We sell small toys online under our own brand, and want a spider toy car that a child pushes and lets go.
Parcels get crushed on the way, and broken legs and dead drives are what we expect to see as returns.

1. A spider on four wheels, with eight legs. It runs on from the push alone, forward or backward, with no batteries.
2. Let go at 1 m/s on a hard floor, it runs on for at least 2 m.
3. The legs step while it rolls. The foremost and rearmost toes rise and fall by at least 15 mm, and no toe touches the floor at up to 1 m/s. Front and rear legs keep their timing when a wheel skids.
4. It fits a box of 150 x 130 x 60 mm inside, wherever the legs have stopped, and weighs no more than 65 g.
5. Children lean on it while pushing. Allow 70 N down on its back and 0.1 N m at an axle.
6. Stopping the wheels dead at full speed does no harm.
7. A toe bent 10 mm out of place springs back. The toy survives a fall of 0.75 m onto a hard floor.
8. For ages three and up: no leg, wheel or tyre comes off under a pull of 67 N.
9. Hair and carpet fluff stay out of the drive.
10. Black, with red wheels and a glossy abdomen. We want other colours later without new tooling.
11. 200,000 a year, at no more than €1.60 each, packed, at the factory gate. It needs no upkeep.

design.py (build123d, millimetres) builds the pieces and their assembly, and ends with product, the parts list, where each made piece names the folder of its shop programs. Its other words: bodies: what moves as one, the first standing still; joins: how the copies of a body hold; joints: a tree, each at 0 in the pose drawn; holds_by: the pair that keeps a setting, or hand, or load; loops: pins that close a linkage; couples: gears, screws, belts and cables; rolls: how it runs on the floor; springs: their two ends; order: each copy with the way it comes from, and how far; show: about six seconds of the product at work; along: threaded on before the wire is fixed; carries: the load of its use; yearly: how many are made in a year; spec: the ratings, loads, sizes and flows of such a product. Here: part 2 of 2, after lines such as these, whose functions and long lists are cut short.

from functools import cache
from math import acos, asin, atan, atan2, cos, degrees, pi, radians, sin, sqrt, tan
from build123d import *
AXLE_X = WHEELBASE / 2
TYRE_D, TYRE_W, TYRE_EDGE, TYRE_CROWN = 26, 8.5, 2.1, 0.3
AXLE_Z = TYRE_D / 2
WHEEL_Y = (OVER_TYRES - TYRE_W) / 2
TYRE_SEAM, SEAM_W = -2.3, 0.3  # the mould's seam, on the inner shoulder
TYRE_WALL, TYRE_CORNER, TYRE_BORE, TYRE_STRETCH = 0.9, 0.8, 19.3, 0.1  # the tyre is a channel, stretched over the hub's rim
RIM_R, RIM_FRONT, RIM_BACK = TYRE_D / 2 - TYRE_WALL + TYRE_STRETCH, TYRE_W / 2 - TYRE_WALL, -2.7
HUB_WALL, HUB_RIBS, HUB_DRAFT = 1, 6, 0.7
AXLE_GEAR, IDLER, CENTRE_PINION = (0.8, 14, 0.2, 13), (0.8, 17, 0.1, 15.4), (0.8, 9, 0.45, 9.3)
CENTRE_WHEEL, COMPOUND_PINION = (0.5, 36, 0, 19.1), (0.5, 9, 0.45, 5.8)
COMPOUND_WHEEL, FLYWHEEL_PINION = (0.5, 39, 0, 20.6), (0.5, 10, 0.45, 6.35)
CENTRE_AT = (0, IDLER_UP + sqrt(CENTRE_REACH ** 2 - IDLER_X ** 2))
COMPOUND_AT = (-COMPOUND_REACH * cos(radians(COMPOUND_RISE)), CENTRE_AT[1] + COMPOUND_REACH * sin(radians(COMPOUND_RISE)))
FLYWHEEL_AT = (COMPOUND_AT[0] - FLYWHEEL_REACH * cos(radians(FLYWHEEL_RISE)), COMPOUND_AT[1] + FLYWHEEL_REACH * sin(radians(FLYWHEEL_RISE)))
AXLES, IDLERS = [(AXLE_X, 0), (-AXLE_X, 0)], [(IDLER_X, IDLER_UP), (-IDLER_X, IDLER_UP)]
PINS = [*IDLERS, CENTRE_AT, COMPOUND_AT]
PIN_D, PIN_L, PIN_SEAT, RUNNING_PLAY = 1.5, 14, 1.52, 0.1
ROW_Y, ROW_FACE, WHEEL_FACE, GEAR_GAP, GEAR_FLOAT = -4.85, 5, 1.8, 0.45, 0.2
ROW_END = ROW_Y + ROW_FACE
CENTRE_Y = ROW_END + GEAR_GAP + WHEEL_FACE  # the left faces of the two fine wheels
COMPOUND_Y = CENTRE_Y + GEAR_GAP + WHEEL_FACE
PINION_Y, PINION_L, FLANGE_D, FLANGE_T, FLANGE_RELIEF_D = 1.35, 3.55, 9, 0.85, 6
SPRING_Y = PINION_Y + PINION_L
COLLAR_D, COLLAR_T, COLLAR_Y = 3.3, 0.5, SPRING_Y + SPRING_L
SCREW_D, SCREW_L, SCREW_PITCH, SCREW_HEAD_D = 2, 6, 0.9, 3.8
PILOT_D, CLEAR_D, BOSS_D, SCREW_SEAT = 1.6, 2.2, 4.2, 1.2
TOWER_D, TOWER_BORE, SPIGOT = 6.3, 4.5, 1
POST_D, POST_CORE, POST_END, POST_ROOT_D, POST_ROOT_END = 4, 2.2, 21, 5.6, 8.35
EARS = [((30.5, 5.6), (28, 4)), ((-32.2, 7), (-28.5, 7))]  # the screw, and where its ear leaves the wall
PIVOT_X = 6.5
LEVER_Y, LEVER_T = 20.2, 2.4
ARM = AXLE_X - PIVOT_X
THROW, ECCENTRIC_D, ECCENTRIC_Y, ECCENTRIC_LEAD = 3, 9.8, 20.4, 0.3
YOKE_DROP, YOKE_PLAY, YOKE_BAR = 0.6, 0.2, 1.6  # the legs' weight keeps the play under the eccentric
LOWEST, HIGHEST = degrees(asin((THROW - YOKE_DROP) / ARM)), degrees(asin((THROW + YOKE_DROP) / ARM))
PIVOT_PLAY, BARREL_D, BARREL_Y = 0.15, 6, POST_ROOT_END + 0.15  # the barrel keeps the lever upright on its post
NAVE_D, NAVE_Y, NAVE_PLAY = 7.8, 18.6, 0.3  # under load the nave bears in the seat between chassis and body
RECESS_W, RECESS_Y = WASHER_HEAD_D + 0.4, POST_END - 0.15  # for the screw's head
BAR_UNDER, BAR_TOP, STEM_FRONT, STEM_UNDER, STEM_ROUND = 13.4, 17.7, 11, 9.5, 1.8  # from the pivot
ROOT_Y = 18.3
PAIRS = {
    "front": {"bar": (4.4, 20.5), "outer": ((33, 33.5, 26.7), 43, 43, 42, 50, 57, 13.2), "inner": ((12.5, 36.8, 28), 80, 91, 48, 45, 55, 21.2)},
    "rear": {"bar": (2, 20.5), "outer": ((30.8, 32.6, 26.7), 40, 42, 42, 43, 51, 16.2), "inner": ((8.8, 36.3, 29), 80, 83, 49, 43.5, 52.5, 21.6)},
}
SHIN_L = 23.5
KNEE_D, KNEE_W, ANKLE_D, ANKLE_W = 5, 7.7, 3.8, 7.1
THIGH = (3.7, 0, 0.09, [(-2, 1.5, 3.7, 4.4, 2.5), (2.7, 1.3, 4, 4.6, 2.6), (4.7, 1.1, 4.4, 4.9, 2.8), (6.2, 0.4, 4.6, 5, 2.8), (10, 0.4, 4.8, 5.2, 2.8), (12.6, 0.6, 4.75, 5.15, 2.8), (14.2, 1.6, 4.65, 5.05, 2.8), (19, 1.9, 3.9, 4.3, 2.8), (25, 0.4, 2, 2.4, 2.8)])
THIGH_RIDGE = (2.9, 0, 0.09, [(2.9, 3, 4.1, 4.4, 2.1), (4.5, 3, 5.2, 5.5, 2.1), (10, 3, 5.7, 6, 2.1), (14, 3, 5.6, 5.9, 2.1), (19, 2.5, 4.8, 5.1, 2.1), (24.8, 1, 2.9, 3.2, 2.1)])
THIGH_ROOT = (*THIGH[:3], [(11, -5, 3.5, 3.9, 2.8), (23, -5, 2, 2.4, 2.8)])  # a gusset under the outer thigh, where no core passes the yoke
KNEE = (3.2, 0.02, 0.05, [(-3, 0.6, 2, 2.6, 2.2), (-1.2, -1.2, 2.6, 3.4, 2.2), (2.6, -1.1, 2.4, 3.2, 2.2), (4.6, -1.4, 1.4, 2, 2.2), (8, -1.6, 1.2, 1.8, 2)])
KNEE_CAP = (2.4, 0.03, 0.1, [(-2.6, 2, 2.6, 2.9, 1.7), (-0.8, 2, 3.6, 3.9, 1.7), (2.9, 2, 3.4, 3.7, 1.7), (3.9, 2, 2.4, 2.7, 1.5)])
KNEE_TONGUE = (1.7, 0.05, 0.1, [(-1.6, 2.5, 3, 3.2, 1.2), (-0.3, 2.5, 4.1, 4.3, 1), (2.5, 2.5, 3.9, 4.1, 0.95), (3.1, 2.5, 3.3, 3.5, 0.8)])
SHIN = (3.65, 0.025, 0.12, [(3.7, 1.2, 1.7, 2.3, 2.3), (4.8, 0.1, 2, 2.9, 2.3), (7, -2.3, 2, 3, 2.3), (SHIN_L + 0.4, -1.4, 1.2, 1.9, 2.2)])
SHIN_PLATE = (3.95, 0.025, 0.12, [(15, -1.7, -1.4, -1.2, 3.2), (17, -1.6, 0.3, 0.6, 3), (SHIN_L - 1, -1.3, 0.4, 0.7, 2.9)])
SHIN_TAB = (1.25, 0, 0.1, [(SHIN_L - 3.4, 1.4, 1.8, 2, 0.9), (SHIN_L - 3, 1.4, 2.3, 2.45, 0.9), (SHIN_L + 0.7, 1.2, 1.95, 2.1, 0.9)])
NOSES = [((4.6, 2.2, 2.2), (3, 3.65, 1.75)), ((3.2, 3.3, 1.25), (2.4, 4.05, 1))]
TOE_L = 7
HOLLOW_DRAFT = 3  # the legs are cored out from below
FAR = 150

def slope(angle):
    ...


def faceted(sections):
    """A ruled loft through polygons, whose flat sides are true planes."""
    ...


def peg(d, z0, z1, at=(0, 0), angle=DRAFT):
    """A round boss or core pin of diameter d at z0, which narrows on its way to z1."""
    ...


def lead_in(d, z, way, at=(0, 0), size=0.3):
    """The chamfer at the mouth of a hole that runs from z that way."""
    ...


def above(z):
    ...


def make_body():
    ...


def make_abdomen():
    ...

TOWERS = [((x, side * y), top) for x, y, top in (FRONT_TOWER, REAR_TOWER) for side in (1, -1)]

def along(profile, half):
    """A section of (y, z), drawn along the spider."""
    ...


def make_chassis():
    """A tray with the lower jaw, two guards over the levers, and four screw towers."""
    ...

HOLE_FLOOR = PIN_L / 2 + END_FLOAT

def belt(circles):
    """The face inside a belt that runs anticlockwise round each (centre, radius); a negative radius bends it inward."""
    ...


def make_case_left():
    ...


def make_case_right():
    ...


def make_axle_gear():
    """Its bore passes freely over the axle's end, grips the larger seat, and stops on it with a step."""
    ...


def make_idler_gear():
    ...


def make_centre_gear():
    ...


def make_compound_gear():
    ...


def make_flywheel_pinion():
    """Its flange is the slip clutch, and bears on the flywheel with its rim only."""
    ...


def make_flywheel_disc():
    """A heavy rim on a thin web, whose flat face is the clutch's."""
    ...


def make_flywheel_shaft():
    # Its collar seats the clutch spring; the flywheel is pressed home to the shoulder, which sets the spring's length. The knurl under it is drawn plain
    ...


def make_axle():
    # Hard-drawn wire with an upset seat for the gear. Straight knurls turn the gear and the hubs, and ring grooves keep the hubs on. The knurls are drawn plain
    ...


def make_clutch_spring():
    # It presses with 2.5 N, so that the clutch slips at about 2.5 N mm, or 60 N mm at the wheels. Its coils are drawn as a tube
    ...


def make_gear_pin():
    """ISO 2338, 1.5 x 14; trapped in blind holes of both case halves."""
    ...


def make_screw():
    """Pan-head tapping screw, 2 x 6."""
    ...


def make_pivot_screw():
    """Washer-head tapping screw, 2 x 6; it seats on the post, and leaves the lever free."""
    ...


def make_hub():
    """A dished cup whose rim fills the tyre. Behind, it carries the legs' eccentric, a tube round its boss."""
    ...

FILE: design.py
def make_tyre():
    # Its tread lies on the hub's rim, and its lips hook over both of the rim's edges
    r, side, seat, lip = TYRE_D / 2, TYRE_W / 2, RIM_R - TYRE_STRETCH, TYRE_BORE / 2
    hollow = [(lip, 0.2 - side), (lip, -RIM_FRONT), (seat - HUB_WALL, -RIM_FRONT), (seat - HUB_WALL + 0.2, RIM_BACK), (seat, RIM_BACK),
              (seat, RIM_FRONT - TYRE_CORNER), (seat - TYRE_CORNER, RIM_FRONT), (lip, RIM_FRONT), (lip, side - 0.2)]
    with BuildPart() as part:
        with BuildSketch(Plane.XZ) as section:
            with BuildLine():
                Polyline((r - TYRE_CROWN, -side), *hollow, (r - TYRE_CROWN, side))
                ThreePointArc((r - TYRE_CROWN, side), (r, 0), (r - TYRE_CROWN, -side))
            make_face()
            fillet(section.vertices().group_by(Axis.X)[-1], TYRE_EDGE)
            with Locations((r - TYRE_CROWN / 2, TYRE_SEAM)):
                Rectangle(SEAM_W / sqrt(2), SEAM_W / sqrt(2), rotation=45)
        revolve(axis=Axis.Z)
    return part.part


# ---------------------------------------------------------------- leg pairs
# A pair has its pivot on the y axis, its yoke toward +x and its legs toward +y.

def bar(width, taper, lean, rows):
    half = lambda s, n: width - taper * s - lean * n
    return faceted([[(s, side * w, n) for side in (1, -1) for w, n in ((half(s, under), under), (half(s, shoulder), shoulder), (flat, back))[::side]] for s, under, shoulder, back, flat in rows])


def nose(*rows):
    return Solid.make_loft([Wire.make_circle(r, Plane((s, 0, n), x_dir=(-1, 0, 0), z_dir=(0, 0, 1))) for s, n, r in rows], ruled=True)


def foot_bars(length):
    cuff = length - TOE_L
    toe = (2.75, 0.85 / length, 0.2, [(-0.5, -1.45, 1, 1.6, 2), (cuff, -1.2, 1.3, 1.9, 1.8), (length, -0.9, 0.3, 0.7, 1.5)])
    sleeve = (3.1, 0.03, 0.085, [(-0.3, -1.35, 1.5, 2.3, 2.2), (cuff - 0.6, -1.1, 1.5, 2.2, 1.9), (cuff + 0.5, -1, 0.8, 1.4, 1.6), (cuff + 3.6, -0.85, -0.6, -0.4, 1.6)])
    start = cuff - (8.5 if cuff > 12 else 3.2)
    collar = (3.15, 0, 0.085, [(-0.35, 1, 1.7, 2.55, 2.3), (0.6, 1, 1.7, 2.55, 2.3), (1.3, 1, 1.4, 2.1, 2.1)])
    rib = (1.2, 0, 0.1, [(start, 1.5, 1.9, 2.1, 0.8), (start + 0.5, 1.5, 2.45, 2.6, 0.8), (cuff - 1.4, 1.5, 2.35, 2.5, 0.8), (cuff - 0.4, 1.2, 1.7, 1.9, 0.7)])
    nail = (1.1, 0, 0.1, [(cuff + 1.2, 0.8, 1.3, 1.5, 0.7), (cuff + 1.7, 0.8, 1.75, 1.9, 0.7), (length - 2.4, 0.5, 1.25, 1.4, 0.7), (length - 1.5, 0.4, 0.6, 0.8, 0.5)])
    return [toe, sleeve, collar, nail, rib]


def sloped(s, n, drop):
    """(out, up) of a point on a bar that drops by that angle."""
    return s * cos(radians(drop)) + n * sin(radians(drop)), n * cos(radians(drop)) - s * sin(radians(drop))


def leg_frames(row):
    """The upright planes of thigh and shin, both from the knee, and the ankle in the shin's."""
    knee, thigh_heading, shin_heading, _, shin_drop, _, _ = row
    out, up = sloped(SHIN_L, 0, shin_drop)
    return Pos(knee) * Rot(0, 0, thigh_heading + 180), Pos(knee) * Rot(0, 0, shin_heading), Pos(out, 0, up)


def joint_disc(d, width):
    with BuildPart() as disc:
        Cylinder(d / 2, width, rotation=(90, 0, 0))
        chamfer(disc.edges().filter_by(GeomType.CIRCLE), 0.3)
    return disc.part


def beyond(y, angle):
    """All that lies outside a plane, which passes y at the underside of the lever's bar and leans outward."""
    return along([(y - 60 * slope(angle), BAR_UNDER - 60), (FAR, BAR_UNDER - 60), (FAR, BAR_UNDER + 60), (y + 60 * slope(angle), BAR_UNDER + 60)], FAR)


def leg_skin(row, over_yoke):
    *_, thigh_drop, shin_drop, foot_drop, foot_length = row
    thigh, shin, ankle = leg_frames(row)
    with BuildPart() as leg:
        add([thigh * Rot(0, thigh_drop, 0) * bar(*shape) for shape in (THIGH, THIGH_RIDGE)])
        if over_yoke:
            add(thigh * Rot(0, thigh_drop, 0) * bar(*THIGH_ROOT) - beyond(LEVER_Y + LEVER_T, 1))
        add(beyond(ROOT_Y if over_yoke else LEVER_Y + 0.6, 2) & above(BAR_UNDER), mode=Mode.INTERSECT)
        for shape in (KNEE, KNEE_CAP, KNEE_TONGUE, SHIN, SHIN_PLATE, SHIN_TAB):
            add(shin * Rot(0, shin_drop, 0) * bar(*shape))
        add([shin * Rot(0, shin_drop, 0) * nose(*rows) for rows in NOSES])
        for shape in foot_bars(foot_length):
            add(shin * ankle * Rot(0, foot_drop, 0) * bar(*shape))
        add([shin * joint_disc(KNEE_D, KNEE_W), shin * ankle * joint_disc(ANKLE_D, ANKLE_W)])
    return leg.part


def groove(stations):
    """A groove that is open downward, through (out, ceiling, half width)."""
    wider = 9 * slope(HOLLOW_DRAFT)
    return faceted([[(r, -half - wider, z - 9), (r, half + wider, z - 9), (r, half, z), (r, -half, z)] for r, z, half in stations])


def leg_room(row):
    *_, thigh_drop, shin_drop, foot_drop, foot_length = row
    thigh, shin, _ = leg_frames(row)
    out, up = sloped(SHIN_L, 0, shin_drop)
    upper = [(-0.8, 2.2, 1.9)] + [(*sloped(s, n, thigh_drop), 2.3) for s, n in ((1.5, 3.3), (5, 3.9), (10, 4.3), (14, 4.2), (20, 3.2))]
    crest = [(*sloped(s, n, thigh_drop), 1.5) for s, n in ((4, 3.5), (5.5, 4.6), (10, 5.05), (14, 4.95), (19, 4.15))]
    lower = [(-0.6, 2.1, 1.8)] + [(*sloped(s, n, shin_drop), half) for s, n, half in ((0, 2.4, 1.9), (4.5, 1.7, 1.9), (7.5, 2.05, 2.3), (SHIN_L - 1, 1.1, 1.95))]
    lower += [(out + r, up + z, half) for s, n, half in ((1.5, 1.35, 1.85), (foot_length - TOE_L, 1, 1.4), (foot_length - 3, -0.2, 0.9), (foot_length - 1.5, -1.3, 0.8)) for r, z in [sloped(s, n, foot_drop)]]
    with BuildPart() as room:
        add([thigh * groove(upper), thigh * groove(crest)])
        add(beyond(LEVER_Y + LEVER_T + 0.05, 1), mode=Mode.INTERSECT)
        add(shin * groove(lower))
    return room.part


def lever_outer(z):
    """The lever's outer face under its bar, where it has draft."""
    return LEVER_Y + LEVER_T - (BAR_UNDER - z) * slope(0.6)


def recess():
    """The room for the screw's head in the lever's outer face, open downward."""
    r, deep = RECESS_W / 2, 12
    with BuildSketch(Plane.XZ) as side:
        with BuildLine():
            ThreePointArc((-r, 0), (0, r), (r, 0))
            Polyline((r, 0), (r + deep * slope(1), -deep), (-r - deep * slope(1), -deep), (-r, 0))
        make_face()
    floor = [(RECESS_Y + z * slope(0.6), z) for z in (-deep, deep)]
    return extrude(side.sketch, -30, mode=Mode.PRIVATE) & along(floor + [(30, deep), (30, -deep)], FAR)


def lever(bar_from, bar_to):
    slot, middle = ECCENTRIC_D + YOKE_PLAY, -YOKE_DROP - YOKE_PLAY / 2
    near, far, ring = (ARM - THROW - YOKE_PLAY, middle), (ARM + THROW + YOKE_PLAY, middle), slot / 2 + YOKE_BAR
    waist, nave = (bar_from * STEM_UNDER / BAR_TOP - 1.8, STEM_UNDER), NAVE_D / 2 + 0.1
    with BuildSketch(Plane.XZ) as side:
        add(belt([((0, 0), nave), (near, ring), (far, ring)]))
        Polygon((0.5 - nave, 0), far, (far[0], middle + ring), (STEM_FRONT, middle + ring), (STEM_FRONT, BAR_UNDER), (bar_to, BAR_UNDER), (bar_to, BAR_UNDER + 3), (bar_to - 3, BAR_TOP), (bar_from, BAR_TOP), waist, align=None)
        for radius, corners in ((STEM_ROUND, [(STEM_FRONT, BAR_UNDER), (STEM_FRONT, middle + ring)]), (1, [(bar_from, BAR_TOP)])):
            fillet([side.vertices().sort_by_distance(corner)[0] for corner in corners], radius)
        with Locations((ARM, middle)):
            SlotCenterToCenter(far[0] - near[0], slot, mode=Mode.SUBTRACT)
    section = [(LEVER_Y, -10), (lever_outer(-10), -10), (lever_outer(BAR_UNDER), BAR_UNDER), (LEVER_Y + LEVER_T - 0.15, BAR_TOP + 1), (LEVER_Y + 0.15, BAR_TOP + 1), (LEVER_Y, BAR_UNDER)]
    on_pivot = Rot(-90, 0, 0)
    with BuildPart() as part:
        extrude(side.sketch, -30)
        add(along(section, FAR), mode=Mode.INTERSECT)
        add([on_pivot * peg(NAVE_D, LEVER_Y + 0.1, NAVE_Y, angle=0.5), on_pivot * peg(BARREL_D, BARREL_Y, NAVE_Y + 0.1, angle=-0.5)])
        add(on_pivot * peg(POST_D + PIVOT_PLAY, POST_END, BARREL_Y, angle=-0.5), mode=Mode.SUBTRACT)
        add(on_pivot * lead_in(POST_D + PIVOT_PLAY + 0.2, BARREL_Y, 1, size=0.2), mode=Mode.SUBTRACT)
        add(recess(), mode=Mode.SUBTRACT)
    return part.part


@cache
def pair_skin(end):
    with BuildPart() as skin:
        add(lever(*PAIRS[end]["bar"]))
        add([leg_skin(PAIRS[end][leg], leg == "outer") for leg in ("outer", "inner")])
    return skin.part


@cache
def pair_room(end):
    return [leg_room(PAIRS[end][leg]) for leg in ("outer", "inner")]


@cache
def leg_pair(end, mirrored):
    with BuildPart() as part:
        add(pair_skin(end))
        add(pair_room(end), mode=Mode.SUBTRACT)
        if mirrored:
            mirror(about=Plane.XZ, mode=Mode.REPLACE)
    return part.part


def make_front_left_legs():
    return leg_pair("front", False)


def make_front_right_legs():
    return leg_pair("front", True)


def make_rear_left_legs():
    return leg_pair("rear", True)


def make_rear_right_legs():
    return leg_pair("rear", False)


# ---------------------------------------------------------------- assembly

HEADING = Rot(0, 0, -90)
LEFT, RIGHT, UP, DOWN, FORWARD = [1, 0, 0], [-1, 0, 0], [0, 0, 1], [0, 0, -1], [0, -1, 0]
CRANKS = {1: degrees(asin(YOKE_DROP / THROW)), -1: 90 - LOWEST}  # front and rear, below straight ahead


def spot(x, y=0.0, z=AXLE_Z):
    return [y, -x, z]


def crosswise(x, y, side=1, turn=0.0, z=AXLE_Z):
    """A place on a crosswise axis, with the piece's z toward that side and its x turned down from straight ahead."""
    return HEADING * Pos(x, y, z) * Rot(0, turn, 0) * Rot(-90 * side, 0, 0)


def shaft_spot(at, y):
    return spot(at[0], y, AXLE_Z + at[1])


def on_shaft(at, y, side=1, turn=0.0):
    return crosswise(at[0], y, side, turn, AXLE_Z + at[1])


def meshed(turn, driver, driver_at, follower, follower_at):
    """The follower's turn at which a gap of it meets the driver's tooth."""
    line = degrees(atan2(driver_at[1] - follower_at[1], follower_at[0] - driver_at[0]))
    return line + 180 - (180 - (line - turn) * driver[1]) / follower[1]


# Each mesh: the joint, gear, shaft and copy of the driver, then of the follower.
MESHES = [
    (("front axle", AXLE_GEAR, AXLES[0], "Axle gear-1"), ("front gear", IDLER, IDLERS[0], "Idler gear-1")),
    (("front gear", IDLER, IDLERS[0], "Idler gear-1"), ("centre gear", CENTRE_PINION, CENTRE_AT, "Centre gear-1")),
    (("centre gear", CENTRE_PINION, CENTRE_AT, "Centre gear-1"), ("rear gear", IDLER, IDLERS[1], "Idler gear-2")),
    (("rear gear", IDLER, IDLERS[1], "Idler gear-2"), ("rear axle", AXLE_GEAR, AXLES[1], "Axle gear-2")),
    (("centre gear", CENTRE_WHEEL, CENTRE_AT, "Centre gear-1"), ("compound gear", COMPOUND_PINION, COMPOUND_AT, "Compound gear-1")),
    (("compound gear", COMPOUND_WHEEL, COMPOUND_AT, "Compound gear-1"), ("flywheel", FLYWHEEL_PINION, FLYWHEEL_AT, "Flywheel pinion-1")),
]
TURNS = {AXLES[0]: 0}
for (_, driver, driver_at, _), (_, follower, follower_at, _) in MESHES:
    TURNS[follower_at] = meshed(TURNS[driver_at], driver, driver_at, follower, follower_at)


if __name__ == "__main__":
    hub, tyre, axle, axle_gear, idler = make_hub(), make_tyre(), make_axle(), make_axle_gear(), make_idler_gear()
    pin, screw, pivot_screw = make_gear_pin(), make_screw(), make_pivot_screw()
    corners = [(end, side) for end in (1, -1) for side in (1, -1)]
    front, rear = HEADING * Pos(PIVOT_X, 0, AXLE_Z), HEADING * Pos(-PIVOT_X, 0, AXLE_Z) * Rot(0, 0, 180) * Rot(0, LOWEST, 0)
    assembly = Compound(children=[
        HEADING * make_chassis(),  # Chassis-1
        HEADING * make_body(),  # Body-1
        HEADING * make_abdomen(),  # Abdomen-1
        crosswise(0, 0) * make_case_left(),  # Case left-1
        crosswise(0, 0, -1) * make_case_right(),  # Case right-1
        *[on_shaft(at, -SCREW_SEAT, -1) * screw for at, _ in EARS],  # Screw
        *[HEADING * Pos(*at, top - SPIGOT - SCREW_SEAT) * Rot(180, 0, 0) * screw for at, top in TOWERS],  # Screw
        *[crosswise(end * PIVOT_X, side * POST_END, side) * pivot_screw for end, side in corners],  # Pivot screw
        *[on_shaft(at, -HOLE_FLOOR) * pin for at in PINS],  # Gear pin
        *[on_shaft(at, ROW_END, -1, TURNS[at]) * idler for at in IDLERS],  # Idler gear
        on_shaft(CENTRE_AT, CENTRE_Y, -1, TURNS[CENTRE_AT]) * make_centre_gear(),  # Centre gear-1
        on_shaft(COMPOUND_AT, COMPOUND_Y, -1, TURNS[COMPOUND_AT]) * make_compound_gear(),  # Compound gear-1
        on_shaft(FLYWHEEL_AT, 0) * make_flywheel_shaft(),  # Flywheel shaft-1
        on_shaft(FLYWHEEL_AT, PINION_Y, -1) * make_flywheel_disc(),  # Flywheel disc-1
        on_shaft(FLYWHEEL_AT, PINION_Y, 1, TURNS[FLYWHEEL_AT]) * make_flywheel_pinion(),  # Flywheel pinion-1
        on_shaft(FLYWHEEL_AT, SPRING_Y) * make_clutch_spring(),  # Clutch spring-1
        *[on_shaft(at, 0) * axle for at in AXLES],  # Axle
        *[on_shaft(at, ROW_Y, 1, TURNS[at]) * axle_gear for at in AXLES],  # Axle gear
        *[crosswise(end * AXLE_X, side * WHEEL_Y, side, CRANKS[end]) * hub for end, side in corners],  # Hub
        *[crosswise(end * AXLE_X, side * WHEEL_Y, side) * tyre for end, side in corners],  # Tyre
        front * make_front_left_legs(),  # Front left legs-1
        front * make_front_right_legs(),  # Front right legs-1
        rear * make_rear_left_legs(),  # Rear left legs-1
        rear * make_rear_right_legs(),  # Rear right legs-1
    ])


def made(name, material, finish):
    return {"folder": name.lower().replace(" ", "_"), "material": material, "finish": finish}


BLACK, RED, WHITE = "#1e1e20 plastic", "#e0221e plastic", "#f0ede4 plastic"
ENDS = {"front": (1, 1), "rear": (-1, 2)}  # its way from the middle, the number of its copies
CORNERS = [("front", "left", 1), ("front", "right", 2), ("rear", "left", 3), ("rear", "right", 4)]
OUTWARD = {"left": LEFT, "right": RIGHT}
GEARS = {"front gear": ("Idler gear-1", IDLERS[0], ROW_END - ROW_FACE / 2), "rear gear": ("Idler gear-2", IDLERS[1], ROW_END - ROW_FACE / 2),
         "centre gear": ("Centre gear-1", CENTRE_AT, (ROW_Y + CENTRE_Y) / 2), "compound gear": ("Compound gear-1", COMPOUND_AT, (ROW_END + COMPOUND_Y) / 2)}
YOKES = {end: ((way * AXLE_X + THROW * cos(radians(CRANKS[way])), AXLE_Z - THROW * sin(radians(CRANKS[way]))), [0, -way * cos(radians(tilt)), -sin(radians(tilt))])
         for end, way, tilt in (("front", 1, 0), ("rear", -1, LOWEST))}  # the eccentric's centre, and the way its yoke points

product = {
    "name": "Flywheel spider toy car",
    "yearly": 200000,
    "pieces": {
        **{name: made(name, material, finish) for name, material, finish in [
            ("Chassis", "ABS", BLACK), ("Body", "ABS", BLACK), ("Abdomen", "ABS", "#141416 plastic"), ("Case left", "ABS", BLACK), ("Case right", "ABS", BLACK),
            ("Front left legs", "PP", BLACK), ("Front right legs", "PP", BLACK), ("Rear left legs", "PP", BLACK), ("Rear right legs", "PP", BLACK),
            ("Hub", "ABS", RED), ("Tyre", "TPE", "black rubber"),
            *[(gear, "acetal (POM)", WHITE) for gear in ("Axle gear", "Idler gear", "Centre gear", "Compound gear", "Flywheel pinion")],
            ("Axle", "steel C45", "nickel"), ("Flywheel shaft", "cold-heading steel C10C", "nickel"),
            ("Flywheel disc", "zinc", "zinc"), ("Clutch spring", "stainless steel 304", "stainless steel")]},
        "Gear pin": {"bought": f"ISO2338 {PIN_D}x{PIN_L}"},
        "Screw": {"bought": f"TAPPING {SCREW_D}x{SCREW_L}"},
        "Pivot screw": {"bought": f"washer-head tapping screw {SCREW_D}x{SCREW_L}, cross recess", "material": "steel", "finish": "zinc steel",
                        "threads": [{"male": True, "d": SCREW_D, "pitch": -SCREW_PITCH, "from": [0, 0, 0], "to": [0, 0, -SCREW_L]}]},
    },
    "bodies": {
        "frame": ["Chassis-1"],
        "pinion": ["Flywheel pinion-1"],
        "flywheel": ["Flywheel shaft-1", "Flywheel disc-1", "Clutch spring-1"],
        **{name: [copy] for name, (copy, _, _) in GEARS.items()},
        **{f"{end} axle": [f"Axle-{n}", f"Axle gear-{n}"] + [f"{name}-{k}" for name in ("Hub", "Tyre") for k in (2 * n - 1, 2 * n)] for end, (_, n) in ENDS.items()},
        **{f"{end} {side} legs": [f"{end.title()} {side} legs-1"] for end, side, _ in CORNERS},
    },
    "joins": [
        ["Flywheel disc-1", "Flywheel shaft-1", "press"],
        *[[f"Axle gear-{n}", f"Axle-{n}", "press"] for _, n in ENDS.values()],
        *[join for end, _, k in CORNERS for join in ([f"Hub-{k}", f"Axle-{ENDS[end][1]}", "press"], [f"Tyre-{k}", f"Hub-{k}", "press"])],  # a tyre is stretched over its hub's rim
    ],
    "joints": [
        *[{"name": f"{end} axle", "type": "hinge", "on": "frame", "moves": f"{end} axle", "at": spot(way * AXLE_X), "axis": LEFT} for end, (way, _) in ENDS.items()],
        *[{"name": name, "type": "hinge", "on": "frame", "moves": name, "at": shaft_spot(at, y), "axis": LEFT} for name, (_, at, y) in GEARS.items()],
        {"name": "flywheel", "type": "hinge", "on": "frame", "moves": "pinion", "at": shaft_spot(FLYWHEEL_AT, 0), "axis": LEFT},  # it is the shaft that runs in the case, and the pinion rides on it
        {"name": "clutch slip", "type": "hinge", "on": "pinion", "moves": "flywheel", "at": shaft_spot(FLYWHEEL_AT, PINION_Y + PINION_L / 2), "axis": LEFT, "holds_by": ["Flywheel pinion-1", "Flywheel disc-1"]},
        *[{"name": f"{end} {side} legs", "type": "hinge", "on": "frame", "moves": f"{end} {side} legs", "at": spot(ENDS[end][0] * PIVOT_X, OUTWARD[side][0] * (BARREL_Y + RECESS_Y) / 2), "axis": LEFT,
           "range": [-HIGHEST, LOWEST] if end == "front" else [0, LOWEST + HIGHEST]} for end, side, _ in CORNERS],
    ],
    "couples": [{"follows": follows, "drive": drive, "ratio": -driver[1] / follower[1], "between": [second, first]} for (drive, driver, _, first), (follows, follower, _, second) in MESHES],
    "loops": [{"type": "slot", "between": [f"{end} {side} legs", f"{end} axle"], "at": spot(YOKES[end][0][0], OUTWARD[side][0] * (LEVER_Y + LEVER_T / 2), YOKES[end][0][1]), "axis": LEFT, "along": YOKES[end][1]} for end, side, _ in CORNERS],
    "springs": [{"copy": "Clutch spring-1", "from": ["flywheel", shaft_spot(FLYWHEEL_AT, COLLAR_Y)], "to": ["pinion", shaft_spot(FLYWHEEL_AT, SPRING_Y)]}],
    "rolls": {"along": FORWARD, "wheels": [[f"{end} axle", f"Tyre-{k}"] for end, _, k in CORNERS], "driven_by": "front axle"},  # a push winds up the flywheel, which then drives both axles
    "order": [
        {"group": "flywheel", "steps": [{"put": ["Flywheel shaft-1"]}, *[{"put": [copy], "from": RIGHT, "travel": 15} for copy in ("Clutch spring-1", "Flywheel pinion-1", "Flywheel disc-1")]]},
        *[{"group": f"{end} axle", "steps": [{"put": [f"Axle-{n}"]}, {"put": [f"Axle gear-{n}"], "from": LEFT, "travel": 40}]} for end, (_, n) in ENDS.items()],
        *[{"group": f"{end} {side} wheel", "steps": [{"put": [f"Hub-{k}"]}, {"put": [f"Tyre-{k}"], "from": OUTWARD[side], "travel": 12}]} for end, side, k in CORNERS],
        {"put": ["Case right-1"]},
        {"put": [f"Gear pin-{k}" for k in range(1, 5)], "from": LEFT, "travel": 15},
        {"put": ["Idler gear-1", "Idler gear-2"], "from": LEFT, "travel": 15},
        {"put": ["Centre gear-1"], "from": LEFT, "travel": 15},
        {"put": ["@flywheel"], "from": LEFT, "travel": 20},
        {"put": ["Compound gear-1"], "from": LEFT, "travel": 15},
        *[{"put": [f"@{end} axle"], "from": LEFT, "travel": 45} for end in ENDS],
        {"put": ["Case left-1"], "from": LEFT, "travel": 35},
        {"put": ["Screw-1", "Screw-2"], "from": RIGHT, "travel": 35},
        *[{"put": [copy], "from": OUTWARD[side], "travel": 26} for end, side, k in CORNERS for copy in (f"{end.title()} {side} legs-1", f"Pivot screw-{k}")],
        {"put": ["Chassis-1"], "from": DOWN, "travel": 30},
        {"put": ["Body-1"], "from": UP, "travel": 45},
        {"put": ["Abdomen-1"], "from": UP, "travel": 35},
        {"put": [f"Screw-{k}" for k in range(3, 7)], "from": DOWN, "travel": 30},
        *[{"put": [f"@{end} {side} wheel"], "path": [[14 * OUTWARD[side][0], 0, 0], [0, 0, -30]]} for end, side, _ in CORNERS],  # both wheels of an axle are pressed home at once; the legs work at any timing of their eccentrics
    ],
    "show": [{"move": {"front axle": 720}, "seconds": 3.5, "steady": True}, {"move": {"front axle": 0}, "seconds": 2.5, "steady": True}],
    "carries": [{"on": ["Body-1", "Abdomen-1"], "newtons": 70}],  # a child leaning on it
    "spec": {
        "size": [135, 114, 47],
        "grams": 48,
        "loads": [{"joint": "front axle", "newton_metres": 0.1}],  # under a pressing hand; it is shared by the four wheels
    },
}
